Subject: Driverless pallet stackers for our warehouses

Hello,

We run nine warehouses with our own staff and our own repair teams, and we can no longer fill the night shifts. We need a driverless pallet stacker that takes pallets from the inbound floor into low racking while people walk about. We would take 120 a year.

It has to lift 1,200 kg, centred 600 mm from the fork face, by 1,600 mm in no more than 20 seconds. On long runs it should carry that load at 1 m/s or better. Our pallets are up to 1,100 mm wide and 1,200 mm deep. They are open underneath, with 100 mm clear below the deck and 800 mm between the feet, and stand in rows 100 mm apart. A normal hour is 12 moves, each 50 m out and 50 m back. The truck must last an eight-hour shift, then charge at the docks we already own, which give 24 V and 100 A.

The buildings are old. The fire doors have 2,100 mm of clear height. The goods lift takes 2,500 kg, truck and load together. The aisles allow an outer turning radius of 1,800 mm. The concrete is level but dusty, with dips of up to 6 mm. We re-mark the floor every season, so nothing for guidance may be laid in it. ISO 3691-4 applies.

Since repairs are on our account, the welded structure should stand 500,000 full-load lifts, and one fitter should be able to change the battery without a crane.

We can pay 36,000 euros a truck, with no separate bill for tooling. I understand that you weld, machine, form sheet and paint in house, and that you buy castings, forgings, mouldings, extrusions, gears, rubber parts, hydraulics and electronics from regular suppliers.

Regards,
Head of Site Equipment

The designer's answer:

## What 1,200 kg at 600 mm asks for

The load is 11.8 kN. Three cases size the structure:
- full lift, where the mast overlaps least
- travel, where the load bends whatever reaches under the pallet
- a dip in the floor, where the driven wheel must keep its grip

## Fitting the door, the lift and the pallet rows

| Choice | Alternative | Why it loses |
|---|---|---|
| Legs under the forks | Counterbalanced truck | With the front axle 250 mm behind the fork face and its own centre 700 mm further back, 1,200 × 850 / 700 = 1,460 kg only just balances. With the load that is 2,660 kg, too much for the goods lift. |
| | Legs outside the pallet | The rows leave 100 mm; even an 80 mm leg would have only 10 mm on each side to steer by. |
| Two-stage mast, chained 2:1 | Single stage | With carriage rollers 335 mm apart, the upper one ends at 495 + 1,600 = 2,095 mm and the rail at about 2,140 mm, over the door. A carriage 50 mm shorter would just pass, but the rail would always block the navigation lidar's rear view. |
| One steered drive wheel | Two driven wheels | Two traction motors with gearboxes, brakes and controllers cost more than one with a small steering servo; the price decides. |

The lowered mast closes to 1,388 mm, with grab loops beside it up to 1,413 mm. The lidar on its post is the highest point, at 2,045 mm.

## Legs and forks in a 100 mm opening

The lowered forks are 90 mm high and 690 mm wide over both. Each is a downward-open channel bent from 10 mm S355, and the leg lies inside it.

The leg is solid 120 × 50 mm bar. A pallet puts 5.5 kN on each leg's wheels, 765 mm beyond the sill: 5,510 × 765 / 50,000 = 84 MPa. With ground weld toes, taken as fatigue class 65, this gives 2 million × (65/84)³ = 0.9 million lifts. A 5 mm wall tube of the same outline would see 159 MPa and last about 140,000.

At the fork face, 5.9 kN × 600 mm is 3.5 kN m per fork. The bare channel would see about 170 MPa at its lower edge. Two 12 mm doublers and two 8 mm gussets inside bring that to about 68 MPa. The heel's worst weld toe is estimated at 118 MPa, still to be tested.

Tandem load wheels of 75 mm sit in rockers, so that both bear on uneven concrete.

## Lifting through two rods and two chains

- **Cylinders:** two of 40 mm bore and 800 mm stroke. They lift load and carriage twice over, and the inner mast once: (2 × 1,327 + 107) × 9.81 = 27.1 kN, or 10.8 MPa. The relief valve opens at 14 MPa.
- **Rods:** a 35 mm rod over the full 1,890 mm buckles at about 43 kN. The relief valve allows 17.6 kN.
- **Speed:** 8.5 l/min over 2,513 mm² is 56 mm/s, so about 110 mm/s at the forks.
- **Chains:** 6.5 kN each against 48.9 kN breaking load. Each pulley bearing takes 13 kN against 53 kN static.
- **Yokes:** each pulley sits in a yoke on its own rod, so the mast head normally lifts only the inner mast. One central cylinder under chains 480 mm apart would bend a 20 mm head plate to about 550 MPa.
- **Rollers:** at full lift the mast's rollers are 390 mm apart. The load's centre lies 697 mm behind the chains that carry it, which alone gives 11.8 × 697 / 390 / 2 = 10.5 kN on each top roller. All eight rollers are one sealed type, for price, spares and dust.

## One wheel that drives and steers

**Traction.** At 2% rolling resistance the laden truck needs 428 N × 0.115 m = 49 N m; the motor through 28:1 gives 133 N m rated and 400 N m peak. At 2,800 rpm the 230 mm wheel runs 1.2 m/s.

**Steering.** Turning the tyre on the spot under the laden truck takes about 0.7 × 6,000 N × 0.07 m / 4 = 74 N m. The servo gives 1.27 × 40 × 5 × 0.85 = 216 N m. A four-point slewing ring carries the wheel load. Steering to 90° each way lets the truck pivot about its load wheels, with an outer radius of 1,590 mm.

**Dips.** Two sprung castors steady the body. They have 12 mm of travel, 8 mm of it for dips. At 40 N/mm they take 960 N more at the stop, which leaves the drive wheel 4.1 kN of its 5.1 kN.

## Seeing people and the way

Navigation is by lidar, so nothing lies in the floor. Two corner scanners and a safety edge guard the drive end. No safety scanner covers the path behind the fork tips, so forks-first travel is held to 0.3 m/s, as is travel with the forks above 300 mm. Even that slowly, 2.2 tonnes can crush someone against a rack. Before any truck is released to work among people, a safety-rated sensor, still missing from the model, must watch this path over the pallet's full width and stop the truck for anyone in it. Its type and place have to be worked out: a load hides the path from the mast, the pallet's feet hide the sides from the fork tips, and a scanner like those at the corners is 84 mm high, where a fork's top plate leaves 80 mm over the floor. The safety controller reads wheel speed, steering angle and fork height from separate encoders.

## Making 120 a year without big tools

| Pieces | Material | Process | What it asks of the shape |
|---|---|---|---|
| Legs, mast rails, guide strips | S355 | Sawn stock | Constant section |
| Forks, carriage, mast plates | S355 | Laser, some bent | Flat plates and simple bends |
| Bulkhead, deck, skirt, post | S235 | Laser, bend, saw | Tapped holes, weld access |
| Camera and cable brackets, control plate | DC01 | Laser and bend | One gauge per piece |
| Pins and axles; chain pulleys | C45; 42CrMo4 | Turned | Round, two set-ups |
| Steering gear; its pinion | C45; 42CrMo4 | Turned, hobbed | Open ends for the hob |
| Wear pads, battery runners | Acetal | Milled | Flat stock |
| Thrust plugs | Phosphor bronze | Turned | Plain discs |
| Console, front cover | ABS | Vacuum formed, routed | Draft, 3 mm wall |
| Side panels | ABS | Cut flat, hot bent | One bend round the corner |
| Fuse links | Copper | Laser, bent, tinned | 75 mm² main section |

An injection tool for the console would cost on the order of 100,000 euros, over 800 euros a truck in the first year. Vacuum forming avoids it.

Bought in: drive gearbox, motors, slewing ring, castors, cylinders, power pack, battery, controllers and sensors. The battery is lithium iron phosphate, 24 V and 173 Ah; lead-acid of that size would take the docks' 100 A only at the start of a charge.

## Leads and hoses that move

- The drive unit's leads hang in a slack loop over the steering axis.
- The fork sensors' cable runs in a carrier over its own pulley. The carrier ends on a sprung slide with 50 mm of travel, so chain stretch pulls on it with at most 48 N up to the chains' 3% wear limit.
- The cylinders stand still, so their hoses are fixed arches of 85 mm radius.

## Building it and repairing it

The chassis, inner mast, carriage and post are welded and painted first. Running gear and control gear follow, then the drive unit, lowered onto shims, and the cylinders. The yokes are bolted to the inner mast, the carriage goes in from below, and both are lowered into the outer rails. Top rollers, pulleys and chains come next, then power pack, battery, post and covers.

The battery slides out to the right on acetal runners onto a trolley: 80 kg × 9.81 × 0.2 = about 160 N. A bogie comes off after one circlip and one pin. Its axles are pressed in, so new load wheels need a workshop press.

## Check against the brief

| Target | Verdict |
|---|---|
| 1,200 kg at 600 mm, lifted 1,600 mm | Load met by calculation: 10.8 MPa, relief at 14. Height missed by 10 mm: the forks rise 2 × 800 = 1,600 mm, but first close the 10 mm gap under the deck. The cylinders need 5 mm more stroke |
| Lift in 20 s | Met: about 17 s with a slow last 40 mm |
| 1 m/s loaded | Met drive end first, forks below 300 mm: 1.2 m/s. Otherwise 0.3 m/s |
| Pallet opening and rows | Met on flat floor: 90 mm in 100, 690 mm in 800; legs stay under the pallet. Not shown in dips: 6 mm under the pallet's feet and 6 mm under the drive wheel leave about 2 mm at the fork tips, so the forks' height tolerance has to be worked out |
| Low racking | Open: the legs reach 770 mm under the shelf, and the buyer has yet to say whether the racks are clear at the floor |
| Eight hours, 12 moves an hour | To be tested: estimated 370 W average; the battery allows 24 × 173 / 8 = 519 W |
| Docks, 24 V and 100 A | Met on voltage and current; the contacts' position and pilot signal are to be tested at a dock |
| Door, 2,100 mm | Met: 2,045 mm with forks down |
| Goods lift, 2,500 kg | Met: 980 + 1,200 = 2,180 kg, truck mass estimated |
| Turning radius, 1,800 mm | Met: 1,590 mm |
| 6 mm dips | Met for the drive wheel's grip: 8 mm allowed. Pallet entry and tipping in dips are still to be shown |
| Dust | To be tested: sealed mast rollers and slewing ring, no fan |
| Nothing in the floor | Met |
| ISO 3691-4 | Missed forks first, where nothing detects people yet; the rest to be tested |
| 500,000 lifts | Legs met by calculation, 0.9 million; all other welds to be tested, the fork heels estimated at 1.2 million |
| Battery without a crane | Met: one fitter slides it onto a trolley with about 160 N |
| 36,000 euros | Not costed; parts, labour and the forming tools must be added up before an offer. Served by the single drive wheel, stock sections, one roller type and vacuum-formed covers |

Weak spots:
- At full lift with the load the truck tips sideways at an estimated 7°, so full lift is for level floors only. A 6 mm dip under one leg takes 0.7° of that; the rest must be proven on a tilting platform before release.
- Above about 1.2 m of lift the mast rises into the lidar's rear view. Trials at a rack must show that the view ahead and to the sides is enough to place a pallet; if not, the truck needs a second sensor.
- A drive shim must come out on each side for every 2 mm of tyre wear.

design.py (build123d, millimetres) builds the pieces and their assembly, and ends with product, the parts list, where each made piece names the folder of its shop programs. Its other words: bodies: what moves as one, the first standing still; joins: how the copies of a body hold; joints: a tree, each at 0 in the pose drawn; stops: copies that meet at the end of a range; couples: gears, screws, belts and cables; rolls: how it runs on the floor; springs: their two ends; cables: drawn only; order: each copy with the way it comes from, and how far; show: about six seconds of the product at work; along: threaded on before the wire is fixed; carries: the load of its use; yearly: how many are made in a year; spec: the ratings, loads, sizes and flows of such a product; drives: what moves each axis; tools: tool points with their payload; unit: two parts of one bought reducer or screw. Part 1 of 6:

FILE: design.py
"""Driverless pallet stacker, 1,200 kg to 1,600 mm. The drive end faces -y; the front cover's face is y = 0."""
import math
from functools import cache

from build123d import *


STROKE = 800
MAST_UP = 200
FORKS_UP = 2 * MAST_UP
STEER = 90
PAYLOAD_KG, LOAD_CENTRE = 1200, 600

# Threads: pitch, clearance hole, and the sizes of ISO 4762 heads and ISO 4032 nuts
PITCH = {3: 0.5, 4: 0.7, 5: 0.8, 6: 1, 8: 1.25, 10: 1.5, 12: 1.75, 20: 2.5}
CLEAR = {3: 3.4, 4: 4.5, 5: 5.5, 6: 6.6, 8: 9, 10: 11, 12: 13.5}
HEAD = {3: (5.5, 2.5), 4: (7, 3), 5: (8.5, 4), 6: (10, 5), 8: (13, 6), 10: (16, 8), 12: (18, 10), 20: (30, 17)}
NUT, LOCKNUT_H = {6: (10, 5.2), 12: (18, 10.8)}, {6: 7, 12: 14.4}
RIVET_NUT = {4: (6, 9.5), 5: (7, 11), 6: (9, 13)}  # hole, and length as set
CLINCH_HOLE = 6.4  # for an M5 self-clinching nut
PANEL_HOLE = 22.3  # IEC 60947-5-1, 22 mm devices
LEAD_IN = 0.5

# Body
BODY_X, CORNER_R = 396, 56
CORNER_X = BODY_X - CORNER_R
BULKHEAD_Y, BULKHEAD_T = 553, 12
BODY_Y = BULKHEAD_Y + BULKHEAD_T
FLOOR_GAP = 22
SKIRT_Z, SKIRT_T, DECK_Z, DECK_T = 40, 6, 275, 20
INSIDE_X = BODY_X - SKIRT_T
CROSS_WALL_Y, CROSS_WALL_T = 388, 12
SEAM_Z, SEAM_GAP, COVER_T, COVER_DEPTH = 1222, 0.6, 3, 50
ROOF_Z, ROOF_T = 1200, 10
UPRIGHT, UPRIGHT_WALL = 30, 3
FRONT_UPRIGHT_X, SIDE_UPRIGHT_YS, COVER_SCREW_ZS = 300, (120, 380), (420, 750, 1080)
DIMPLE, COVER_HOLE = 6, 8  # the holes leave room for the welded frame and for the ABS to grow
VENT_Z, VENT_SIZE, VENT_PITCH, VENTS = 1145, (60, 10), 24, 11

# Front cover
STOP_Z, STOP_WELL_D, STOP_WELL = 1174, 68, 18
LAMP_Z = 1008
STRIP_Z, STRIP_L, STRIP_W, STRIP_FLANGE, STRIP_FLANGE_T = 731, 380, 32, 6, 2
BADGE_Z, BADGE_W, BADGE_H, BADGE_END, BADGE_WELL, BADGE_T = 356, 270, 59, 42, 9, 3
BROW_Z, BROW_R, BROW_DEPTH, BROW_X, BROW_END_Z = 1105, 500, 5, 230, 1030

# Side panels: the hourglass edge as x, z on the front
PANEL_T, PANEL_TOP, PANEL_FOOT = 4, 1335, 278
PANEL_PRELOAD = 2  # degrees that each wing is bent further than it sits, so that it presses on the front cover
PANEL_EDGE = [(CORNER_X, 1226), (244, 1164), (153, 1084), (113, 782), (101, 468), (220, 367), (CORNER_X, 294)]
PANEL_RADII = (45, 70)
PANEL_CORNER_TOP, PANEL_SWEEP_Y, PANEL_FOOT_ANGLE = 1288, 125, 35
SIDE_STOP_Y, SIDE_STOP_Z, PENDANT_Z = 300, 1231, 1037

# Console: v runs up the slope from its front edge
EDGE_Z, SLOPE, CONSOLE_Z, CONSOLE_DRAFT, SHOULDER_R, EDGE_R = 1230, 43, 1372, 3, 36, 7
CONSOLE_Y = BODY_Y - 2
VALLEY_X, VALLEY_Z, VALLEY_R = 76, 1317, 15
DASH_DEPTH, DASH_X, DASH_V, DASH_NOTCH = 6, 368, (17, 191), (106, 108)
SCREEN_X, SCREEN_V, SCREEN_SIZE, SCREEN_CUT, SCREEN_DEPTH = -222, 104, (200, 146), (192, 138), 32
SWITCH_XS, SWITCH_V, SOCKET_V = (140, 214, 288), 70, 146
PILLARS = [(x, y) for y in (300, 500) for x in (-45, 45)]

# Skirt corners, scanners and bumper
CORNER_LIGHT_X, CORNER_LIGHT_Y, CORNER_LIGHT_Z, CORNER_LIGHT_H, CORNER_LIGHT_T = 280, 130, 233, 20, 10
CORNER_LIGHT_GAP = 0.75  # glue line over and under each lens, whose inner face swells by 1 mm in the bend
HOOD = [(440, 176), (324, 176), (282, 150), (83, 133), (83, 88)]
HOOD_T, HOOD_Y, HOOD_Z = 5, -40, HOOD[0][1]
WINDOW_X, WINDOW_Y, WINDOW_Z = 90, 130, 70
RECESS_PLAN = [(75, SKIRT_T), (312, SKIRT_T), (INSIDE_X, 99), (INSIDE_X, 165)]
RECESS_T, RECESS_ZS, RECESS_SCREW_X, RECESS_SCREW_Y, RECESS_SCREW_Z = 3, (88, 170), 288, 148, 109
LEDGE_XS, LEDGE_Y, LEDGE_Z = (96, 268), -20, 94
SCANNER_X, SCANNER_Y, SCANNER_W, SCANNER_H, SCANNER_SCREWS = 392, 10, 50, 52, 32
BUMPER_D, BUMPER_Z, BUMPER_Y, BUMPER_X, BUMPER_R, BUMPER_TURN, BUMPER_TAIL = 32, 70, -54, 379, 95, 110, 150
BUMPER_T, EDGE_BACK = 4, 12  # the steel band, and how far it lies behind the rubber's centre line
EDGE_RAIL, EDGE_SCREW_XS, EDGE_TAIL_SCREW, EDGE_WAY_D = (8, 22), (120, 330), 20, 10
CARRIER_Z, CARRIER_T, CARRIER_W, CARRIER_TAIL = 76, 10, 20, 85
LUG_T, LUG_REACH, LUG_SCREW_Z, FRONT_LUG_X, SIDE_LUG_Y = 25, 32, 59, 45, 122

# Post and sensor head
POST_W, POST_R, POST_WALL, POST_Y, POST_TOP = 140, 20, 4, 174, 1902
POST_FACE = POST_Y - POST_W / 2
POST_FOOT_T, POST_BOLTS, CABLE_WAY = 12, 96, 70
CAP_T, CAP_W, CAP_SCREW_ZS = 6, 200, (1865, 1887)
HEAD_Z, HEAD_T, HEAD_W, HEAD_YS = POST_TOP + CAP_T, 6, 190, (-20, 130)
GUARD_T, GUARD_TOP, GUARD_R, GUARD_FOOT, GUARD_SCREW_X, GUARD_SCREW_YS = 4, 2006, 26, 30, 76, (35, 88, 118)
LIDAR_Y, LIDAR_Z, LIDAR_W, LIDAR_BODY_H, LIDAR_H = 50, 1966, 100, 38, 79
CRADLE_Z, CRADLE_T, CRADLE_H, CRADLE_SCREW_YS, CRADLE_SCREW_Z = 1958, 3, 36, (30, 70), 1982
CRADLE_PLAY = 0.5  # on each side of the lidar, for the bends and the powder coat; the screws draw the flanges in
CRADLE_X = LIDAR_W / 2 + CRADLE_PLAY + CRADLE_T
LIDAR_FEET = [(x, y) for y in (10, 66) for x in (-42, 42)]
SPOT_Y, SPOT_PIVOT_Z, SPOT_Z, SPOT_LUG, SPOT_BRACKET_T, SPOT_SPACER_L = 35, 1872, 1815, 30, 3, 10
CAMERA_X, CAMERA_Z, CAMERA_W, CAMERA_Y, CAMERA_BRACKET_T, CAMERA_FOOT_X, CAMERA_SCREWS = -13, 1718, 29, 68, 2.5, 32, 22
CAMERA_CASE_H, CAMERA_CASE_WALL, CAMERA_CASE_SCREWS = 62, 4, 50
STACK_X, STACK_Z, STACK_TOP, STACK_D, STACK_SCREWS = 111, 1577, 1836, 55, 62
ANTENNA_Z, GROMMET_Z, STACK_WAY_D, LIDAR_WAY = 1408, 1615, 10, (40, 165)
WAY_D = 18  # lets an M12 plug through
SPACER_THREAD = 12

# Mast, lowered
RAIL_D, RAIL_W, RAIL_WALL = 120, 46, 15
SILL_Z, SILL_T = 92, 20
OUTER_X, OUTER_Y, RAIL_HEAD_Z, OUTER_TOP = 389, BODY_Y + RAIL_D / 2, 1260, 1368
INNER_X, MAST_Y, INNER_Z, INNER_TOP = 340, 645, 100, 1388
MAST_FRONT = MAST_Y - RAIL_D / 2
GUIDE_W, GUIDE_Y, GUIDE_ZS = 30, 590, (205, 1382)
GUIDE_T, GUIDE_BEVEL = 20, 8
MAST_HEAD_T, MAST_HEAD_D = 20, 88
TIE_T, TIE_ZS = 15, (160, 240)
ROLLER_D, ROLLER_BORE, ROLLER_W, STUB_D, STUB_COLLAR = 89.5, 40, 28, 25, 3
FOOT_ROLLER_Z, TOP_ROLLER_Z, TOP_NOTCH, TOP_PIN_HEAD, TOP_BOLT_HOLE = 150, 1340, 50, 2, 20.25
SIDE_ROOM = OUTER_X - RAIL_WALL - INNER_X  # between the faces that a roller stands on and runs beside
THRUST_D, THRUST_L, THRUST_PLAY, THRUST_RESERVE = 30, 12, 0.3, 2
THRUST_Z = SIDE_ROOM - THRUST_PLAY - THRUST_L
SHIM_T = 2  # as drawn; each shim is picked from 0.5 to 4 mm to suit the weldments
EYE_AT, EYE_T, EYE_FOOT, EYE_REACH, EYE_R, EYE_D = (595, 1190), 12, 90, 24, 21, 18  # for the 16 mm pin of a 2 t bow shackle, EN 13889
TOP_ROLLER_Y = GUIDE_Y + GUIDE_T + ROLLER_D / 2
PAD_X, PAD_W, PAD_T, PAD_L, PAD_HEAD = 357, 24, 9.5, 50, 8
LOOP_D, LOOP_R, LOOP_X, LOOP_TOP, LOOP_FOOT_Z = 10, 18, 382, 1413, 1300
LOOP_Y, LOOP_SUNK = BODY_Y + 8, 4
CHAIN_X, CHAIN_PITCH, CHAIN_H, CHAIN_LEAF = 240, 15.875, 15, 2.4  # leaf chain LH1034, ISO 4347
PULLEY_Z, PULLEY_D, PULLEY_FLANGE_D, PULLEY_W, CHAIN_W = 1283, 80, 94, 32, 21
CHAIN_R, CHAIN_DROP = (PULLEY_D + CHAIN_H) / 2 + 0.1, 8 * CHAIN_PITCH
CABLE_PULLEY_X, CABLE_PULLEY_D, CABLE_PULLEY_W, CARRIER_SIZE = -186, 92, 35, (24, 16)
CABLE_R = (CABLE_PULLEY_D + CARRIER_SIZE[1]) / 2 + 0.1
CARRIER_END_ZS, CARRIER_END_H, CARRIER_SCREWS, CARRIER_LUG_T = (1141, 388), 20, 36, 5  # on the bulkhead and on the carriage
CARRIER_TRAVEL, CARRIER_DROP, SLIDE_W, SLIDE_Z, SLIDE_TOE = (-10, 40), 40, 52, 325, 12
SLIDE_PIN_D, SLIDE_PIN_L, SLIDE_PIN_THREAD, SLIDE_PINS = 8, 100, 11, 32  # ISO 7379
TENSION_WIRE, TENSION_D, TENSION_COILS, TENSION_FREE = 1, 11.5, 24, 110
SHELF_Z = SLIDE_Z + CARRIER_TRAVEL[0]
TENSION_ZS = (SLIDE_Z - SLIDE_PIN_L, SHELF_Z - CARRIER_LUG_T)
CARRIER_REACH = MAST_Y - CABLE_R - BODY_Y
CARRIER_LUG_Y = MAST_Y + CABLE_R + CARRIER_REACH
YOKE_GAP, YOKE_T, YOKE_CAP_T, YOKE_CAP_W, YOKE_Z, YOKE_FOOT_T, YOKE_SCREWS = 38, 12, 15, 100, 1185, 20, (82, 56)
YOKE_TOP = INNER_TOP - MAST_HEAD_T - YOKE_CAP_T
BEARING_D, BEARING_BORE, BEARING_W, SPACER_T = 47, 20, 14, 4.8  # 6204
SHEAVE_D, SHEAVE_W, SHEAVE_RING_W, PULLEY_SPACER_T = 42, 30, 29, 3.7  # SL04 5004
CLIP_T, CLIP_GROOVE, CLIP_PLAY, PIN_HEAD = 1.2, 19, 0.6, 3  # DIN 471, 20 mm
PIN_SHIM_D, PIN_SHIM_T = 28, 3  # DIN 988 rings on each pin that has a circlip, as many as the plates and the weld leave room for
KEEPER_W, KEEPER_ZS, KEEPER_T, KEEPER_SCREWS, KEEPER_GROOVE, PIN_SUNK = 64, (-12, 18), 5, 44, 14, 0.5
BARREL_D, BORE_D, ROD_D, BARREL_L, BARREL_SPIGOT, PORT_Z, PORT_ANGLE = 50, 40, 35, 1040, 16, 135, 15
U_BOLT_Z, U_BOLT_R, BALL_SEAT_D, BALL_SEAT_H = 1110, BARREL_D / 2 + 3, 24, 8
BRACKET_Z, BRACKET_T, BRACKET_W, BRACKET_NOSE, BRACKET_SCREWS, ANCHOR_EYE = 1050, 25, 68, 48, 42, 55

# Carriage and forks, lowered
FORK_X, FORK_W, FORK_H, FORK_T, FORK_R, FORK_Z, FORK_L = 250, 190, 65, 10, 20, 90, 1150
BAR_Y, BAR_T, BAR_X, LOWER_BAR_ZS, UPPER_BAR_ZS = 710, 20, 365, (25, 200), (440, 540)
HEEL_Y, SHANK_D, SHANK_LAND, SADDLE_PLAY = BAR_Y + BAR_T, 60, 8, 0.5
FORK_FACE = HEEL_Y + SHANK_D
NOSE_L, NOSE_R, NOSE_T, NOSE_H, NOSE_TAPER, SENSOR_SUNK = 200, 57, 6, 42, 14, 2
DOUBLER_T, DOUBLER_L, DOUBLER_TOP = 12, 490, FORK_Z - FORK_T - FORK_R
GUSSET_T, GUSSET_L, GUSSET_TAPER, GUSSET_END = 8, 420, 150, 18
GUSSET_TOP = DOUBLER_TOP + math.sqrt(DOUBLER_T * (2 * FORK_R - DOUBLER_T))
CONDUIT_D, CONDUIT_WALL, CONDUIT_YS, LEAD_SLOT = 8, 1, (HEEL_Y, 1630), (122, 174)
CONDUIT_Z = DOUBLER_TOP + CONDUIT_D / 2
CONDUIT_X = FORK_X - FORK_W / 2 + FORK_T + FORK_R - math.sqrt(FORK_R * (FORK_R - CONDUIT_D))
CHEEK_X, CHEEK_T, CHEEK_TOP, CARRIAGE_ROLLER_ZS = 276, 15, 525, (160, 495)
BLOCK_Y, BLOCK_T = 679, 20
PALLET_SWITCH_X, PALLET_SWITCH_ZS, PLUNGER_D, PLUNGER_Z = 105, (160, 185), 50, FORK_Z + 30
JUNCTION_Z, JUNCTION_SCREWS, TIP_SENSOR_Z = 160, 80, FORK_Z - FORK_T - NOSE_H / 2
WIRE_X, WIRE_Y, WIRE_SCREWS, WIRE_BOX = 30, 695, 84, 64
PALLET_W, PALLET_L, PALLET_T, PALLET_FOOT_X, PALLET_FOOT_H = 1055, 600, 28, 482, 100

# Legs and casters
LEG_W, LEG_H, LEG_YS = 120, 50, (380, 1370)
LEG_CHEEK_T, BOGIE_Y, BOGIE_Z, TANDEM, ROCKER_T, ROCKER_GAP, AXLE_END_D = 12, 1470, 46, 104, 10, 98, 16
LOAD_WHEEL_D, LOAD_WHEEL_W, BUSH_D = 75, 88, 23
CASTER_X, CASTER_D, CASTER_TRAIL, CASTER_SCREWS = 262, 125, 35, (124, 80)
CASTER_TRAVEL, CASTER_SPRING_ZS = 12, (199, 247)

# Drive unit, about the steering axis
DRIVE_Y, WHEEL_D, WHEEL_W, WHEEL_PCD, HUB_X = 215, 230, 70, 72, 20
AXLE_Z = WHEEL_D / 2
GEARBOX_Z, NECK_D, NECK_Z, NECK_PCD, LAY_X, HELICAL, BEVEL = 294, 110, 385, 76, 70, 4, 7
MODULE, GEAR_TEETH, PINION_TEETH, GEAR_W, BACKLASH = 3, 90, 18, 25, 0.15
MESH = MODULE * (GEAR_TEETH + PINION_TEETH) / 2
PINION_ANGLE, ENCODER_ANGLE, PINION_Z, PINION_W, PINION_BORE, KEY = -45, -135, 292, 32, 22, 6
RING_Z, RING_H, RING_STEP, RING_DS, RING_PCDS = 322, 30, 5, (130, 199, 250), (164, 226)
PLATE_Z, PLATE_T, PLATE_X, PLATE_YS, PLATE_WAY, RING_SEAT = 355, 20, 200, (-170, 140), 190, 2
PLATE_TOP = PLATE_Z + PLATE_T
BEARER_X, BEARER_W, PLATE_SCREW_YS, DECK_WAY = 185, 30, (-145, -60, 115), 310
DRIVE_SHIMS, PINION_WAY = 5, 50
GEARHEAD_PILOT, GEARHEAD_PCD, ENCODER_PILOT, ENCODER_PCD = 70, 92, 36, 72
ADAPTER_T, ADAPTER_D, ADAPTER_LUG, MOTOR_PCD, MOTOR_D, MOTOR_H, MOTOR_PILOT = 15, 200, 130, 176, 150, 212, 50
MOTOR_Z = NECK_Z + ADAPTER_T
BRAKE_H, BRAKE_PCD, PULSER_PCD = 48, 112, 68
STOP_POST_R, STOP_POST_ANGLE, STOP_POST_H, LIMIT_X, LIMIT_Y, LIMIT_SCREWS = 118, 104, 25, 155, -14, 20

# Supply, hydraulics and control gear
BATTERY_W, BATTERY_D, BATTERY_H, BATTERY_EAR_X, TRAY_T, TRAY_H = 600, 150, 470, 150, 4, 30
RUNNER_T, RUNNER_W, RUNNER_XS, RUNNER_YS, RUNNER_SCREW_XS, RUNNER_RAMP = 6, 30, (-290, 388), (430, 526), (-265, 40, 335), 12
BATTERY_TOP = DECK_Z + RUNNER_T + BATTERY_H
PACK_X, PACK_Y, PACK_FEET, MOUNT_H, PACK_FOOT_T = -285, 250, (110, 170), 20, 4
SIDE_WAY, FRONT_WAY, TEE_Y, TEE_SCREWS = (-340, 470), (335, 80), 616, 90
HOSE_WAY_D, SIDE_WAY_D, FRONT_WAY_D = 26, 64, 28
SPREADER_T, TRACTION_AT, TRACTION_SCREWS, STEERING_AT, STEERING_SCREWS = 10, (250, 665), (200, 130), (250, 470), (130, 80)
SPREADER_X = BODY_X - UPRIGHT - SPREADER_T
STUD_PITCH, STUD_RISE = 26, 41  # the traction controller's power studs
RELIEF_Z, RELIEF_T, RELIEF_YS, RELIEF_REACH, RELIEF_SCREW_Z, RELIEF_DS = 850, 3, (183, 265), 118, 815, (14, 11)
RACK_W, RACK_ZS, RACK_RISE, RACK_T, RACK_SCREW_X, RACK_SCREW_ZS = 340, (800, 1090), 25, 3, 187, (830, 1060)
RACK_Y = BULKHEAD_Y - RACK_RISE
COMPUTER_AT, COMPUTER_SCREWS, BOARD_AT, BOARD_SIZE, BOARD_SCREWS, BOARD_RISE = (-60, 1015), (176, 80), (100, 1015), (100, 80), (92, 72), 8
DIN_Z, DIN_L, DIN_SCREWS, DIN_W, DIN_H = 865, 310, 290, 35, 7.5
CONTACTORS, CONTACTOR_SCREWS = ((-248, 940), (-328, 940), (333, 880)), 60  # pump, charging and main
CONTACT_X, CONTACT_Z, CONTACT_H = 15, 14, 83  # a contactor's terminals
FUSE_ROW_Z, MAIN_POLE, STRIP_POLE = 965, 30, 15  # the upright fuses' lower terminals stand in one row, so far from each holder's middle
FUSE_AT, BUS_AT, FUSE_SCREWS, FUSE_H = (350, FUSE_ROW_Z + MAIN_POLE), (-290, 820), 110, 48
BRANCH_FUSES = [(x, FUSE_ROW_Z + STRIP_POLE) for x in (288, 316, 382)]  # steering, pump and charging
CONTROL_FUSE_AT, STRIP_FUSE_SCREWS = (300, 1165), 60
LINK_W, LINK_T, LINK_GAP, LINK_STEP_Z, LINK_EDGE = 25, 3, 8, 932, 10
ISOLATOR_X, ISOLATOR_AT, ISOLATOR_D, ISOLATOR_SCREWS, ISOLATOR_PLATE_T = 385, (470, 1130), 52, (54, 54), 5
PLUG_AT, PLUG_SIZE, PLUG_POLES, PLUG_SCREWS, PLUG_SCREW_Z = (238, 931), (70, 183, 33), 35, 35, 25  # SB350, mated
END_SWITCH_X, END_SWITCH_LAP, SOUNDER_Y, SOUNDER_SCREWS = 310, 3, 470, 66
CHARGER_AT, CHARGER_SCREWS, HAND_HOLE = (476, 170), (0, 92), (100, 70)
MAST_WAY_Z, WIRE_WAY, BATTERY_SCREW_Z = 1105, (50, 110), BATTERY_TOP + 20

SIDES = (-1, 1)
ON_FLOOR = (Align.CENTER, Align.CENTER, Align.MIN)
CUT = Mode.SUBTRACT


# Places: each is named for the way that the piece's z points

def up(x, y, z, turn=0):
    return Location((x, y, z), (0, 0, turn))


def down(x, y, z):
    return Location(Plane((x, y, z), (1, 0, 0), (0, 0, -1)))


def front(x, y, z):
    return Location(Plane((x, y, z), (1, 0, 0), (0, -1, 0)))


def back(x, y, z):
    return Location(Plane((x, y, z), (-1, 0, 0), (0, 1, 0)))


def side(s, x, y, z):
    """On the left (s = -1) or right (1), x from the middle; z points outward, or inward for a negative x."""
    return Location(Plane((s * abs(x), y, z), (0, s * math.copysign(1, x), 0), (s * math.copysign(1, x), 0, 0)))


def across(x, y, z):
    return Location(Plane((x, y, z), (0, 1, 0), (1, 0, 0)))


def dash(x, v, h=0):
    """On the console's sunken panel, h above it."""
    return Location((0, 0, EDGE_Z), (SLOPE, 0, 0)) * Pos(x, v, h - DASH_DEPTH)


def polar(r, angle, centre=(0, 0)):
    return centre[0] + r * math.cos(math.radians(angle)), centre[1] + r * math.sin(math.radians(angle))


def circle_of(pcd, count, start=0, centre=(0, 0)):
    return [polar(pcd / 2, start + k * 360 / count, centre) for k in range(count)]


def grid(size, centre=(0, 0)):
    """The corners of a rectangle; its two ends if one size is 0."""
    return sorted({(centre[0] + a * size[0] / 2, centre[1] + b * size[1] / 2) for a in SIDES for b in SIDES})


# Features that many pieces share; each adds to the part or sketch being built

def block(xs, ys, zs, mode=Mode.ADD, r=0):
    """A box between limits, its upright edges rounded by r."""
    with BuildSketch(Plane.XY.offset(min(zs))) as plan:
        rect(xs, ys, r)
    extrude(plan.sketch, abs(zs[1] - zs[0]), mode=mode)


def rect(xs, ys, r=0, mode=Mode.ADD):
    with Locations((sum(xs) / 2, sum(ys) / 2)):
        size = abs(xs[1] - xs[0]), abs(ys[1] - ys[0])
        RectangleRounded(*size, r, mode=mode) if r else Rectangle(*size, mode=mode)


def outline(points, mode=Mode.ADD):
    """A polygon; a third number rounds that corner."""
    corners = [p[:2] for p in points]
    face = Face(Wire.make_polygon(corners))
    for p in points:
        if len(p) > 2:
            face = face.fillet_2d(p[2], [face.vertices().sort_by_distance(p[:2])[0]])
    add(face if face.normal_at().Z > 0 else -face, mode=mode)


def rod(d, zs, at=((0, 0),), on=Location(), mode=Mode.ADD):
    """Cylinders along z between two heights."""
    with Locations(*[on * Pos(*p, min(zs)) for p in at]):
        Cylinder(d / 2, abs(zs[1] - zs[0]), align=ON_FLOOR, mode=mode)


def holes(d, at, zs=(-50, 50), on=Location()):
    rod(d, zs, at, on, CUT)


def tapped(d, depth, places):
    """Blind threads that open toward each place's z, drilled three pitches deeper."""
    core, end = (d - PITCH[d]) / 2, depth + 3 * PITCH[d]
    with BuildSketch(Plane.XZ) as half:
        outline([(0, 0), (d / 2, 0), (d / 2, -depth), (core, -depth), (core, -end), (0, -end - 0.6 * core)])
    hole = revolve(half.sketch, Axis.Z, mode=Mode.PRIVATE)
    with Locations(*places):
        add(hole, mode=CUT)


def countersunk(d, at, top, sunk=0.1):
    with Locations(*[(*p, top) for p in at]):
        CounterSinkHole(CLEAR[d] / 2, 1.12 * d + sunk, 30, 90)


def turned(outside, inside=None, on=Location(), mode=Mode.ADD):
    """A revolve of (diameter, z) points, outside and inside from the bottom up."""
    inside = inside or [(0, outside[0][1]), (0, outside[-1][1])]
    with BuildSketch(Plane.XZ) as half:
        outline([(d / 2, z) for d, z in outside + inside[::-1]])
    add(on * revolve(half.sketch, Axis.Z, mode=Mode.PRIVATE), mode=mode)


def eased(d, z0, z1, c=LEAD_IN):
    """A diameter with a chamfer at both ends; a negative c for a bore."""
    return [(d - 2 * c, z0), (d, z0 + abs(c)), (d, z1 - abs(c)), (d - 2 * c, z1)]


def folded(points, t, r, hand=1):
    """The section of a bent sheet: one face runs through the points, the metal lies to its left (hand = 1) or right; r is the inner radius, unless a point has its own."""
    p = [Vector(*q[:2]) for q in points]
    normals = [Vector(0, 0, hand).cross(b - a).normalized() for a, b in zip(p, p[1:])]
    near, far = [tuple(p[0])[:2]], [tuple(p[0] + normals[0] * t)[:2]]
    for k, (a, b) in enumerate(zip(normals, normals[1:]), 1):
        radius, outer = (points[k][2:] or (r,))[0], a.cross(b).Z * hand > 0
        near.append((p[k].X, p[k].Y, radius + t * outer))
        far.append((*tuple(p[k] + (a + b) * (t / (1 + a.dot(b))))[:2], radius + t * (not outer)))
    outline(near + [tuple(p[-1])[:2], tuple(p[-1] + normals[-1] * t)[:2]] + far[::-1])


def span(half, centre=0):
    return centre - half, centre + half


# Covers

def badge_outline(grow):
    w, h, end = BADGE_W / 2 + grow, BADGE_H / 2 + grow, BADGE_END / 2 + grow
    with BuildSketch() as face:
        with BuildLine():
            ThreePointArc((-w, end), (0, h), (w, end))
            Line((w, end), (w, -end))
            ThreePointArc((w, -end), (0, -h), (-w, -end))
            Line((-w, -end), (-w, end))
        make_face()
        fillet(face.vertices(), 8 + grow)
    return face.sketch


def setback(inset, depth, run):
    """How far the edge of a sloping wall moves on a face that lies inset under the skin."""
    return inset * math.tan(math.atan2(depth, run) / 2)


def well(d, depth, inset, at):
    """A round drafted recess in the front cover; inset gives the face of the tool under it."""
    run = 5
    top = d / 2 + setback(inset, depth, run)
    with BuildSketch(Plane.XZ) as half:
        outline([(0, 5), (top + 5, 5), (top + 5, -inset), (top, -inset, 4.5 - inset), (top - run, -depth - inset, 2 + inset), (0, -depth - inset)])
    cup = revolve(half.sketch, Axis.Z, mode=Mode.PRIVATE)
    with Locations(*at):
        add(cup, mode=CUT)


@cache
def cover_body(inset, past):
    """The front cover as a solid, face up: x across, y the height above the floor. past: how far it runs beyond the trim."""
    x, r, deep = BODY_X - inset, CORNER_R - inset, CORNER_R + 5 + past
    with BuildPart() as part:
        with BuildSketch(Plane.XZ.offset(past - DECK_Z - SEAM_GAP)):
            outline([(-x, -deep), (x, -deep), (x, -inset, r), (-x, -inset, r)])
        extrude(amount=DECK_Z - SEAM_Z + 2 * (SEAM_GAP - past))
        # The field under the brow falls back, and runs out above the lamp
        with BuildPart(mode=Mode.PRIVATE) as field:
            with BuildSketch(Plane.YZ):
                rise = BROW_DEPTH / (BROW_Z - BROW_END_Z)
                outline([(BROW_END_Z - 1 / rise, 1 - inset), (BROW_Z, -BROW_DEPTH - inset), (SEAM_Z, -BROW_DEPTH - inset), (SEAM_Z, 1 - inset)])
            extrude(amount=BROW_X + 10, both=True)
            with BuildSketch(Plane.XZ):
                outline([(s * (BROW_X + z + setback(inset, 1, 1) + inset), z) for s, z in ((-1, 2), (-1, -10), (1, -10), (1, 2))])
            extrude(amount=-SEAM_Z, mode=Mode.INTERSECT)
            with Locations((0, BROW_Z + BROW_R, -inset - 10)):
                Cone(BROW_R + 20 - setback(inset, 1, 2), BROW_R - 4 - setback(inset, 1, 2), 12, align=ON_FLOOR, mode=CUT)
        add(field.part, mode=CUT)
        well(STOP_WELL_D, STOP_WELL, inset, [(0, STOP_Z)])
        well(30, DIMPLE, inset, COVER_SCREWS)
        loft([Pos(0, BADGE_Z, -BADGE_WELL - inset) * badge_outline(1 + setback(inset, 10, 8)), Pos(0, BADGE_Z, 1 - inset) * badge_outline(9 + setback(inset, 10, 8))], mode=CUT)
    return part.part


COVER_SCREWS = [(s * FRONT_UPRIGHT_X, z) for s in SIDES for z in COVER_SCREW_ZS]


def make_front_cover():
    with BuildPart() as part:
        add(cover_body(0, 0))
        add(cover_body(COVER_T, 5), mode=CUT)
        block(span(BODY_X + 1), (0, SEAM_Z + 1), (-COVER_DEPTH, -100), CUT)
        with BuildSketch():
            with Locations((0, STRIP_Z)):
                SlotOverall(STRIP_L + 0.4, STRIP_W + 0.4, rotation=90)
        extrude(amount=10, both=True, mode=CUT)
        holes(PANEL_HOLE, [(0, STOP_Z), (0, LAMP_Z)])
        holes(COVER_HOLE, COVER_SCREWS)
    return part.part


def dash_outline(grow):
    x, (low, high), (notch_x, notch_v) = DASH_X + grow, DASH_V, DASH_NOTCH
    half = [(x, low - grow, 58 + grow), (x, high + grow, 44 + grow), (notch_x - grow, high + grow, 18 + grow), (notch_x - grow, notch_v + grow, 24 - grow)]
    with BuildSketch() as face:
        outline(half + [(-a, b, r) for a, b, r in half[::-1]])
    return face.sketch


@cache
def console_body(inset, past):
    """The console as a solid, in the truck's coordinates. past: how far it runs below the trim."""
    lean = math.tan(math.radians(CONSOLE_DRAFT))
    grow, top = past * lean - inset / math.cos(math.radians(CONSOLE_DRAFT)), CONSOLE_Z - inset
    slope = Plane(dash(0, 0, DASH_DEPTH - inset))
    with BuildPart() as part:
        with BuildSketch(Plane.XY.offset(SEAM_Z - past)):
            outline([(-BODY_X - grow, CONSOLE_Y + grow), (-BODY_X - grow, -grow, CORNER_R + grow), (BODY_X + grow, -grow, CORNER_R + grow), (BODY_X + grow, CONSOLE_Y + grow)])
        extrude(amount=top - SEAM_Z + past, taper=CONSOLE_DRAFT)
        fillet(part.faces().sort_by(Axis.Z)[-1].edges().sort_by(Axis.Y)[:-1], SHOULDER_R - inset)
        split(bisect_by=slope, keep=Keep.BOTTOM)
        with BuildSketch(Plane.XZ):
            x = VALLEY_X + setback(inset, 65, 10)
            wide = x + 10
            outline([(-wide, top + 10), (-x, VALLEY_Z - inset, EDGE_R + inset), (x, VALLEY_Z - inset, EDGE_R + inset), (wide, top + 10)])
        extrude(amount=-BODY_Y - 20, mode=CUT)
        fillet([e for e in part.faces().filter_by(Axis.Z).group_by(Axis.Z)[-1].edges().filter_by(Axis.Y) if abs(e.center().X) < 2 * VALLEY_X], VALLEY_R - inset)
        ends = [f for f in part.faces().filter_by(GeomType.PLANE) if f.normal_at().dot(slope.z_dir) > 0.999 or f.normal_at().Y > 0.99]
        fillet([e for f in ends for e in f.edges() if e.center().Z > SEAM_Z - past + 1], EDGE_R - inset)
        extrude(dash(0, 0, -inset) * dash_outline(setback(inset, 1, 1) - DASH_DEPTH), DASH_DEPTH + 1, dir=slope.z_dir, taper=-45, mode=CUT)
        sloping = lambda: part.faces().filter_by(lambda f: f.normal_at().dot(slope.z_dir) > 0.9999).sort_by(Axis((0, 0, 0), slope.z_dir))
        fillet(sloping()[-1].inner_wires()[0].edges(), EDGE_R - inset)
        fillet(sloping()[0].edges(), EDGE_R - COVER_T + inset)
    return part.part


DASH_HOLES = [(x, v) for v in (SWITCH_V, SOCKET_V) for x in SWITCH_XS]
POST_HOLE, STOP_NOTCH_D = POST_W + 2, 40


def make_console():
    with BuildPart() as part:
        add(console_body(0, 0))
        add(console_body(COVER_T, 5), mode=CUT)
        with BuildSketch(Plane(dash(SCREEN_X, SCREEN_V))):
            RectangleRounded(*SCREEN_CUT, 4.5)
        extrude(amount=8, both=True, mode=CUT)
        holes(PANEL_HOLE, DASH_HOLES, (-8, 8), dash(0, 0))
        block(span(POST_HOLE / 2), span(POST_HOLE / 2, POST_Y), span(10, VALLEY_Z), CUT, POST_R + 1)
        holes(CLEAR[6], PILLARS, span(10, VALLEY_Z))
        holes(STOP_NOTCH_D, [(SIDE_STOP_Y, SIDE_STOP_Z)], span(BODY_X + 1), across(0, 0, 0))
    return part.part


def helical_cut(angles, heights, reach):
    """Takes away what lies above (or below, for a negative reach) an edge that climbs evenly round the panel's corner."""
    steps = [k / 6 for k in range(7)]
    planes = [Plane((CORNER_X, CORNER_R, heights[0] + f * (heights[1] - heights[0])), (*polar(1, a := angles[0] + f * (angles[1] - angles[0])), 0), (*polar(1, a - 90), 0)) for f in steps]
    with BuildSketch() as blade:
        rect((CORNER_R - 3, CORNER_R + PANEL_T + 3), (0, reach))
    loft([p * blade.sketch for p in planes], mode=CUT)


def make_right_panel(socket=True):
    top, brow, waist_top, waist, waist_foot, flare, foot = PANEL_EDGE
    with BuildPart() as part:
        with BuildSketch(Plane.XY.offset(PANEL_FOOT)):
            with Locations((CORNER_X, CORNER_R)):
                Circle(CORNER_R + PANEL_T)
                Circle(CORNER_R, mode=CUT)
            rect((CORNER_X, 2 * BODY_X), (-CORNER_R, CORNER_R), mode=Mode.INTERSECT)
        extrude(amount=PANEL_TOP - PANEL_FOOT)
        rise, fall = (PANEL_CORNER_TOP - top[1]) / 90, (foot[1] - PANEL_FOOT) / PANEL_FOOT_ANGLE
        helical_cut((-95, 5), (top[1] - 5 * rise, PANEL_CORNER_TOP + 5 * rise), 150)
        helical_cut((-95, PANEL_FOOT_ANGLE - 85), (foot[1] + 5 * fall, PANEL_FOOT - 5 * fall), -40)
        with BuildSketch(Plane.XZ) as wing:
            with BuildLine():
                ThreePointArc(top, brow, waist_top)
                ThreePointArc(waist_top, waist, waist_foot)
                ThreePointArc(waist_foot, flare, foot)
                Line(foot, top)
            make_face()
            for corner, r in zip((waist_top, waist_foot), PANEL_RADII):
                fillet(wing.vertices().sort_by_distance(corner)[0], r)
        extrude(amount=PANEL_T, dir=(0, -1, 0))
        with BuildSketch(Plane.YZ.offset(BODY_X)):
            outline([(CORNER_R, PANEL_FOOT), (BODY_Y, PANEL_FOOT, 6), (BODY_Y, PANEL_TOP, 30), (PANEL_SWEEP_Y, PANEL_TOP, 120), (CORNER_R, PANEL_CORNER_TOP)])
        extrude(amount=PANEL_T)
        wall = across(BODY_X, 0, 0)
        holes(COVER_HOLE, [(y, z) for y in SIDE_UPRIGHT_YS for z in COVER_SCREW_ZS], on=wall)
        holes(PANEL_HOLE, [(SIDE_STOP_Y, SIDE_STOP_Z)] + [(SIDE_STOP_Y, PENDANT_Z)] * socket, on=wall)
        if socket:
            holes(ISOLATOR_D + 6, [ISOLATOR_AT], on=wall)
    return part.part


def mirrored(piece):
    with BuildPart() as part:
        add(piece)
        mirror(about=Plane.YZ, mode=Mode.REPLACE)
    return part.part


def make_left_panel():
    return mirrored(make_right_panel(socket=False))


def make_strip_lens():
    with BuildPart() as part:
        with BuildSketch():
            SlotOverall(STRIP_L + 2 * STRIP_FLANGE, STRIP_W + 2 * STRIP_FLANGE)
        extrude(amount=-STRIP_FLANGE_T)
        with BuildSketch():
            SlotOverall(STRIP_L, STRIP_W)
        extrude(amount=COVER_T + 1)
    return part.part


def make_nameplate():
    with BuildPart() as part:
        extrude(badge_outline(0), BADGE_T, dir=(0, 0, 1))
    return part.part


def corner_band(outside, t, h, short=0):
    """A strip round the right front corner, its outer face that far proud of the skirt."""
    with BuildSketch(Plane.XY.offset(-h / 2)) as plan:
        folded([(CORNER_LIGHT_X + short, -outside), (BODY_X + outside, -outside), (BODY_X + outside, CORNER_LIGHT_Y - short)], t, CORNER_R + outside - t)
    extrude(plan.sketch, h)


@cache
def make_corner_lens():
    with BuildPart() as part:
        corner_band(CORNER_LIGHT_T - SKIRT_T, CORNER_LIGHT_T, CORNER_LIGHT_H)
    return part.part


@cache
def make_legend_plate():
    with BuildPart() as part:
        with BuildSketch():
            outline([(-19, -19, 18), (19, -19, 18), (19, 26, 4), (-19, 26, 4)])
            Circle(PANEL_HOLE / 2, mode=CUT)
        extrude(amount=1)
    return part.part


SCREEN_SCREWS, SCREEN_JACKS, SCREEN_CLAMP_T, JACK_L = grid((120, 0)), grid((SCREEN_CUT[0] + 14, 0)), 4, 35


def make_screen_clamp():
    """Lies on the screen's back. The jack screws in its ends bear on the console and draw the bezel down."""
    with BuildPart() as part:
        block(span(SCREEN_JACKS[1][0] + 8), span(15), (0, SCREEN_CLAMP_T), r=6)
        holes(CLEAR[4], SCREEN_SCREWS)
        holes(4, SCREEN_JACKS)
    return part.part


PILLAR = eased(16, 0, VALLEY_Z - COVER_T - ROOF_Z)
PILLAR_THREAD = 14


@cache
def make_pillar():
    with BuildPart() as part:
        turned(PILLAR)
        tapped(6, PILLAR_THREAD, [up(0, 0, PILLAR[-1][1]), down(0, 0, 0)])
    return part.part


# Chassis. Upright plates are drawn as seen from the front or the right, with y the height above the floor.

RACK_SCREWS = [(s * RACK_SCREW_X, z) for s in SIDES for z in RACK_SCREW_ZS]
BRACKET_BOLTS = [p for s in SIDES for p in grid((BRACKET_SCREWS, 0), (s * CHAIN_X, BRACKET_Z + BRACKET_T / 2))]
CONTACTOR_HOLES = [p for at in CONTACTORS for p in grid((CONTACTOR_SCREWS, 0), at)]
STRIP_FUSE_HOLES = grid((STRIP_FUSE_SCREWS, 0), CONTROL_FUSE_AT) + [p for at in BRANCH_FUSES for p in grid((0, STRIP_FUSE_SCREWS), at)]
FUSE_HOLES = grid((0, FUSE_SCREWS), FUSE_AT) + grid((FUSE_SCREWS, 0), BUS_AT)
U_BOLT_HOLES = [p for s in SIDES for p in grid((2 * U_BOLT_R, 0), (s * CHAIN_X, U_BOLT_Z))]
RUNNER_SCREWS, RUNNER_SUNK = [(x, y) for y in RUNNER_YS for x in RUNNER_SCREW_XS], 0.6
PLUG_HOLES = grid((PLUG_SCREWS, 0), (PLUG_AT[0], PLUG_AT[1] + PLUG_SCREW_Z))
END_SWITCHES = [(-END_SWITCH_X, TIE_ZS[0] + END_SWITCH_LAP), (END_SWITCH_X, TIE_ZS[1] + STROKE - END_SWITCH_LAP)]  # the lower tie covers each in the last 3 mm of the stroke
CASTER_BOLTS = [p for s in SIDES for p in grid(CASTER_SCREWS, (s * CASTER_X, DRIVE_Y))]
PACK_MOUNTS = grid(PACK_FEET, (PACK_X, PACK_Y))
LEG_TOP = FLOOR_GAP + LEG_H


def leg_notches(play, top):
    for s in SIDES:
        rect(span(LEG_W / 2 + play, s * FORK_X), (0, top), mode=CUT)


def make_bulkhead():
    with BuildPart() as part:
        with BuildSketch():
            rect(span(BODY_X), (FLOOR_GAP, SEAM_Z - SEAM_GAP), 3)
            leg_notches(0.8, LEG_TOP)
            with Locations((0, VENT_Z)), GridLocations(VENT_PITCH, 0, VENTS, 1):
                SlotOverall(*VENT_SIZE, rotation=90, mode=CUT)  # warm air leaves here; it comes in through the deck
        extrude(amount=BULKHEAD_T)
        holes(HOSE_WAY_D, [(0, PORT_Z)])
        holes(WAY_D, [WIRE_WAY, (CABLE_PULLEY_X, MAST_WAY_Z)])
        holes(CLEAR[12], BRACKET_BOLTS)
        holes(CLEAR[6], U_BOLT_HOLES)
        holes(12, END_SWITCHES)
        holes(8, grid((2 * BATTERY_EAR_X, 0), (0, BATTERY_SCREW_Z)))
        holes(6, RACK_SCREWS + FUSE_HOLES + PLUG_HOLES)
        holes(5, CONTACTOR_HOLES + STRIP_FUSE_HOLES)
        holes(4, grid((CARRIER_SCREWS, 0), (CABLE_PULLEY_X, CARRIER_END_ZS[0])))
    return part.part


def make_cross_wall():
    with BuildPart() as part:
        with BuildSketch():
            rect(span(INSIDE_X), (FLOOR_GAP, DECK_Z - DECK_T))
            leg_notches(0.8, LEG_TOP)
        extrude(amount=CROSS_WALL_T)
    return part.part


def make_deck():
    r = CORNER_R - SKIRT_T
    with BuildPart() as part:
        with BuildSketch():
            outline([(-INSIDE_X, SKIRT_T, r), (INSIDE_X, SKIRT_T, r), (INSIDE_X, BULKHEAD_Y), (-INSIDE_X, BULKHEAD_Y)])
        extrude(amount=DECK_T)
        holes(DECK_WAY, [(0, DRIVE_Y)])
        holes(PINION_WAY, [polar(MESH, PINION_ANGLE, (0, DRIVE_Y))])  # the pinion's screw dips into it when the drive shims are out
        holes(SIDE_WAY_D, [SIDE_WAY])  # on the left only, so that the battery slides out to the right
        holes(FRONT_WAY_D, [(s * FRONT_WAY[0], FRONT_WAY[1]) for s in SIDES])
        holes(10, CASTER_BOLTS)
        holes(8, PACK_MOUNTS)
        holes(5, grid((SOUNDER_SCREWS, 0), (0, SOUNDER_Y)) + RUNNER_SCREWS)
    return part.part

def make_skirt():
    tab, (high_x, high) = span(17, RECESS_SCREW_X), (HOOD[1][0] + 5, HOOD_Z + 0.3)
    window = [(WINDOW_X, WINDOW_Z, 3), (BODY_X + 20, WINDOW_Z), (BODY_X + 20, high), (high_x, high), (high_x, 165), (tab[1], 150), (tab[1], 96, 8), (tab[0], 96, 8), (tab[0], 141), (WINDOW_X, 126)]
    with BuildPart() as part:
        with BuildSketch(Plane.XY.offset(SKIRT_Z)):
            folded([(-BODY_X, BULKHEAD_Y), (-BODY_X, 0), (BODY_X, 0), (BODY_X, BULKHEAD_Y)], SKIRT_T, CORNER_R - SKIRT_T)
        extrude(amount=DECK_Z - SKIRT_Z)
        for s in SIDES:
            with BuildSketch(Plane.XZ.offset(-WINDOW_Y)):
                outline([(s * p[0], *p[1:]) for p in window])
            extrude(amount=WINDOW_Y + 1, mode=CUT)
            block((s * (CORNER_LIGHT_X - 0.2), s * (BODY_X + 1)), (-1, CORNER_LIGHT_Y + 0.2), span(CORNER_LIGHT_H / 2 + CORNER_LIGHT_GAP, CORNER_LIGHT_Z), CUT)
            holes(CLEAR[5], [(s * RECESS_SCREW_X, RECESS_SCREW_Z)], span(10), front(0, 0, 0))
            holes(CLEAR[5], [(RECESS_SCREW_Y, RECESS_SCREW_Z)], span(10), across(s * BODY_X, 0, 0))
            holes(CLEAR[8], [(s * FRONT_LUG_X, LUG_SCREW_Z)], span(10), front(0, 0, 0))
            holes(CLEAR[8], [(SIDE_LUG_Y, LUG_SCREW_Z)], span(10), across(s * BODY_X, 0, 0))
        holes(EDGE_WAY_D, [(0, BUMPER_Z)], span(10), front(0, 0, 0))
        # The charging contact closes a hand hole, by which its studs and the lower end switch are reached
        with BuildSketch(Plane(across(-BODY_X, *CHARGER_AT))):
            RectangleRounded(*HAND_HOLE, 12)
        extrude(amount=10, both=True, mode=CUT)
        holes(6, grid(CHARGER_SCREWS, CHARGER_AT), span(10), across(-BODY_X, 0, 0))
    return part.part


SCANNER_BOLTS = circle_of(SCANNER_SCREWS, 2, 45, (SCANNER_X, SCANNER_Y))


def make_right_hood():
    tip, inner = HOOD[0][0], HOOD[1][0] + 6
    with BuildPart() as part:
        with BuildSketch(Plane.XZ.offset(-WINDOW_Y)):
            folded(HOOD, HOOD_T, HOOD_T)
        extrude(amount=WINDOW_Y - HOOD_Y)
        with BuildSketch():
            outline([(0, HOOD_Y), (tip - 30, HOOD_Y, 15), (tip, HOOD_Y + 30, 15), (tip, 55, 30), (BODY_X, WINDOW_Y - 1), (INSIDE_X - 6, WINDOW_Y - 1), (inner, 40), (inner, 0), (0, 0)])
        extrude(amount=HOOD_Z + 1, mode=Mode.INTERSECT)
        countersunk(5, SCANNER_BOLTS, HOOD_Z)
    return part.part


def make_left_hood():
    return mirrored(make_right_hood())


SCANNER_WAY_Z = 145


def scanner_way(s):
    """The middle of the recess panel's slanted face; z points out of the truck."""
    a, b = (Vector(s * x, y, SCANNER_WAY_Z) for x, y in RECESS_PLAN[1:3])
    return Location(Plane((a + b) / 2, z_dir=(b - a).cross(Vector(0, 0, s))))


def make_right_recess():
    with BuildPart() as part:
        with BuildSketch(Plane.XY.offset(RECESS_ZS[0])):
            folded(RECESS_PLAN, RECESS_T, RECESS_T)
        extrude(amount=RECESS_ZS[1] - RECESS_ZS[0])
        # A ledge is bent forward along its foot, between two reliefs
        root = LEDGE_Z + RECESS_T
        block((LEDGE_XS[0] - RECESS_T, LEDGE_XS[1] + RECESS_T), span(10), (0, root + RECESS_T), CUT)
        with BuildSketch(Plane.YZ.offset(LEDGE_XS[0])):
            folded([(SKIRT_T, root + RECESS_T), (SKIRT_T, LEDGE_Z), (LEDGE_Y, LEDGE_Z)], RECESS_T, RECESS_T)
        extrude(amount=LEDGE_XS[1] - LEDGE_XS[0])
        holes(CLINCH_HOLE, [(RECESS_SCREW_X, RECESS_SCREW_Z)], span(10), front(0, 0, 0))
        holes(CLINCH_HOLE, [(RECESS_SCREW_Y, RECESS_SCREW_Z)], span(10), across(BODY_X, 0, 0))
        holes(WAY_D, [(0, 0)], span(10), scanner_way(1))
    return part.part


def make_left_recess():
    return mirrored(make_right_recess())


BUMPER_CENTRE = (BUMPER_X, BUMPER_Y + BUMPER_R)


def bumper_line(inset, tail):
    """The bumper's centre line from its left end, or a line that runs inset inside it."""
    r = BUMPER_R - inset
    start, middle, end = (polar(r, a - 90, BUMPER_CENTRE) for a in (0, BUMPER_TURN / 2, BUMPER_TURN))
    tip, left = polar(tail, BUMPER_TURN, end), lambda p: (-p[0], p[1])
    with BuildLine() as line:
        Line(left(tip), left(end))
        ThreePointArc(left(end), left(middle), left(start))
        Line(left(start), start)
        ThreePointArc(start, middle, end)
        Line(end, tip)
    return line.wire()


def bumper_band(inset, width, tail, zs, mode=Mode.ADD):
    """A band that follows the bumper, from that far inside its centre line."""
    outer, inner = bumper_line(inset, tail), bumper_line(inset + width, tail)
    with BuildSketch() as plan:
        with BuildLine():
            add([outer, inner])
            Line(outer @ 0, inner @ 0)
            Line(outer @ 1, inner @ 1)
        make_face()
    extrude(Pos(0, 0, zs[0]) * plan.sketch, zs[1] - zs[0], dir=(0, 0, 1), mode=mode)


def edge_screws(inset):
    """Where the safety edge is screwed on from behind; z points into the truck."""
    x, y = polar(EDGE_TAIL_SCREW, BUMPER_TURN, polar(BUMPER_R - inset, BUMPER_TURN - 90, BUMPER_CENTRE))
    inward = polar(1, BUMPER_TURN + 90)
    return [back(s * at, BUMPER_Y + inset, 0) for s in SIDES for at in EDGE_SCREW_XS] + [Location(Plane((s * x, y, 0), z_dir=(s * inward[0], inward[1], 0))) for s in SIDES]


def make_bumper():
    """The steel band behind the safety edge."""
    with BuildPart() as part:
        bumper_band(EDGE_BACK, BUMPER_T, BUMPER_TAIL, span(BUMPER_D / 2))
        for place in edge_screws(EDGE_BACK):
            holes(CLEAR[5], [(0, 0)], span(10), place)
        holes(EDGE_WAY_D, [(0, 0)], span(10), back(0, BUMPER_Y + EDGE_BACK, 0))
    return part.part


def make_bumper_carrier():
    with BuildPart() as part:
        bumper_band(EDGE_BACK + BUMPER_T, CARRIER_W, CARRIER_TAIL, (0, CARRIER_T))
    return part.part


@cache
def make_bumper_lug():
    with BuildPart() as part:
        with BuildSketch():
            outline([(0, -20), (LUG_REACH, -9, 7), (LUG_REACH, 9, 7), (0, 20)])
        extrude(amount=LUG_T)
        tapped(8, 17, [side(-1, 0, 0, LUG_SCREW_Z + LUG_T - CARRIER_Z)])
    return part.part


BEARER_H = PLATE_Z - DRIVE_SHIMS * SHIM_T - DECK_Z


@cache
def make_bearer():
    with BuildPart() as part:
        block(span(BEARER_W / 2), PLATE_YS, span(BEARER_H / 2))
        tapped(12, 34, [up(0, y, BEARER_H / 2) for y in PLATE_SCREW_YS])
    return part.part


@cache
def make_drive_shim():
    """The stacks set the drive wheel level with the castors. With the screws eased, one is drawn out on each side for every 2 mm that the tread wears,
    down to a tyre of 210 mm."""
    with BuildPart() as part:
        block(span(BEARER_W / 2), PLATE_YS, (0, SHIM_T), r=2)
        holes(CLEAR[12], [(0, y) for y in PLATE_SCREW_YS])
        for y in PLATE_SCREW_YS:
            block((-BEARER_W / 2, 0), span(CLEAR[12] / 2, y), (0, SHIM_T), CUT)
    return part.part


def make_battery_tray():
    """A kerb on the deck: the battery's end stop, and its front guide with a flared mouth."""
    stop, guide, mouth = -BATTERY_W / 2 - 0.5, -BATTERY_D - 1, BATTERY_W / 2 + 15
    with BuildPart() as part:
        with BuildSketch():
            folded([(stop, 0), (stop, guide), (mouth, guide), polar(45, -15, (mouth, guide))], TRAY_T, TRAY_T, -1)
        extrude(amount=TRAY_H)
    return part.part


RAMP_EDGE = 1
RAMP_X = RUNNER_XS[1] - (RUNNER_T - RAMP_EDGE) / math.tan(math.radians(RUNNER_RAMP))


@cache
def make_battery_runner():
    """The battery slides on two of these with 160 N; they begin with a ramp at the body's side."""
    with BuildPart() as part:
        with BuildSketch(Plane.XZ):
            outline([(RUNNER_XS[0], 0), (RUNNER_XS[1], 0), (RUNNER_XS[1], RAMP_EDGE), (RAMP_X, RUNNER_T), (RUNNER_XS[0], RUNNER_T)])
        extrude(amount=RUNNER_W / 2, both=True)
        countersunk(5, [(x, 0) for x in RUNNER_SCREW_XS], RUNNER_T, RUNNER_SUNK)
    return part.part


def make_isolator_plate():
    with BuildPart() as part:
        block((SIDE_UPRIGHT_YS[1] + UPRIGHT / 2, BULKHEAD_Y), span(42, ISOLATOR_AT[1]), (0, ISOLATOR_PLATE_T))
        holes(ISOLATOR_D + 0.5, [ISOLATOR_AT])
        holes(CLEAR[5], grid(ISOLATOR_SCREWS, ISOLATOR_AT))
    return part.part


def box_tube(w, h, wall, r, length):
    block(span(w / 2), span(h / 2), (0, length), r=r)
    block(span(w / 2 - wall), span(h / 2 - wall), (0, length), CUT, r - wall)


UPRIGHT_L = ROOF_Z - ROOF_T - DECK_Z


@cache
def make_upright():
    with BuildPart() as part:
        box_tube(UPRIGHT, UPRIGHT, UPRIGHT_WALL, UPRIGHT_WALL + 1, UPRIGHT_L)
        holes(RIVET_NUT[6][0], [(0, z - DECK_Z) for z in COVER_SCREW_ZS], on=front(0, 0, 0))
    return part.part


POST_SCREWS = grid((POST_BOLTS, POST_BOLTS), (0, POST_Y))


def make_roof():
    x, y = BODY_X - 4, COVER_T + DIMPLE
    with BuildPart() as part:
        with BuildSketch():
            outline([(-x, y, CORNER_R), (x, y, CORNER_R), (x, BULKHEAD_Y), (-x, BULKHEAD_Y)])
            rect(span(150), (COVER_T + 0.6, 40), 3)  # backs the cover beside the stop button
            rect(span(50), (-20, 45), 15, CUT)
            for s in SIDES:
                rect((s * 110, s * 340), (75, 350), 25, CUT)
        extrude(amount=ROOF_T)
        holes(CABLE_WAY, [(0, POST_Y)])
        holes(CLEAR[10], POST_SCREWS)
        holes(CLEAR[6], PILLARS)
    return part.part


@cache
def make_loop():
    """A grab loop: its inner leg stands on the rail, its foot goes into the rail's web."""
    top, foot = LOOP_TOP - LOOP_D / 2 - LOOP_R - OUTER_TOP, LOOP_FOOT_Z - OUTER_TOP
    with BuildPart() as part:
        with BuildLine(Plane.XZ):
            Line((0, 0), (0, top))
            ThreePointArc((0, top), (LOOP_R, top + LOOP_R), (2 * LOOP_R, top))
            Line((2 * LOOP_R, top), (2 * LOOP_R, foot + LOOP_R))
            RadiusArc((2 * LOOP_R, foot + LOOP_R), (LOOP_R, foot), LOOP_R)
            Line((LOOP_R, foot), (-LOOP_SUNK, foot))
        with BuildSketch():
            Circle(LOOP_D / 2)
        sweep()
    return part.part


# Legs and bogies

@cache
def make_leg():
    """Solid flat bar. Each rated pallet bends it by 84 MPa at the sill, where the weld toes are ground: 900,000 lifts."""
    with BuildPart() as part:
        block(span(LEG_W / 2), span(LEG_H / 2), (0, LEG_YS[1] - LEG_YS[0]))
    return part.part


@cache
def make_leg_cheek():
    low, high = FLOOR_GAP - BOGIE_Z, LEG_TOP - BOGIE_Z
    with BuildPart() as part:
        with BuildSketch():
            outline([(-240, low + 14, 3), (-200, low), (80, low, 18), (80, high, 18), (-200, high), (-240, high - 14, 3)])
        extrude(amount=LEG_CHEEK_T)
        holes(BEARING_BORE, [(0, 0)])
    return part.part


AXLE_DROP = LOAD_WHEEL_D / 2 - BOGIE_Z


@cache
def make_rocker():
    end = TANDEM / 2 + 21
    with BuildPart() as part:
        with BuildSketch():
            outline([(-end, AXLE_DROP - 20, 18), (end, AXLE_DROP - 20, 18), (end, AXLE_DROP + 20, 16), (0, 22, 60), (-end, AXLE_DROP + 20, 16)])
        extrude(amount=ROCKER_T)
        holes(BUSH_D, [(0, 0)])
        holes(AXLE_END_D, grid((TANDEM, 0), (0, AXLE_DROP)))
    return part.part


AXLE_END = [(BEARING_BORE - 0.02, ROCKER_GAP / 2 - LEAD_IN), (BEARING_BORE - 1.02, ROCKER_GAP / 2), (AXLE_END_D + 0.05, ROCKER_GAP / 2), (AXLE_END_D + 0.05, ROCKER_GAP / 2 + ROCKER_T - 1), (AXLE_END_D - 1.95, ROCKER_GAP / 2 + ROCKER_T)]
AXLE = [(d, -z) for d, z in AXLE_END[::-1]] + AXLE_END
SPACER, PULLEY_SPACER = ((eased(27, 0, t, 0.3), eased(BEARING_BORE + 0.2, 0, t, -0.3)) for t in (SPACER_T, PULLEY_SPACER_T))


def clip_end(grip, d):
    """A pin's end with its DIN 471 groove, beyond the grip and the shim rings."""
    flank = PIN_SHIM_T + grip + CLIP_PLAY
    groove, end = flank + CLIP_T + 0.1, flank + CLIP_T + 2.4
    return [(d, flank), (CLIP_GROOVE, flank), (CLIP_GROOVE, groove), (d, groove), (d, end - 0.8), (d - 1.6, end)]


def yoke_pin(d):
    """A pulley pin up to its keeper's groove. It begins inside the yoke's outer face, z = 0, which the carriage passes."""
    near, far = YOKE_W - 0.1, YOKE_W + KEEPER_T + 0.3
    return [(d - 1.6, PIN_SUNK), (d, PIN_SUNK + 0.8), (d, near), (KEEPER_GROOVE, near), (KEEPER_GROOVE, far), (d, far)]


BOGIE_GRIP, YOKE_W = LEG_W + 2 * LEG_CHEEK_T, YOKE_GAP + 2 * YOKE_T
LONG_GRIP = CHAIN_X + YOKE_W / 2 + CABLE_PULLEY_X + CABLE_PULLEY_W / 2
BOGIE_PIN_D, PULLEY_PIN_D, PULLEY_PIN_END = BEARING_BORE - 0.06, BEARING_BORE - 0.02, YOKE_W + KEEPER_T + PIN_HEAD
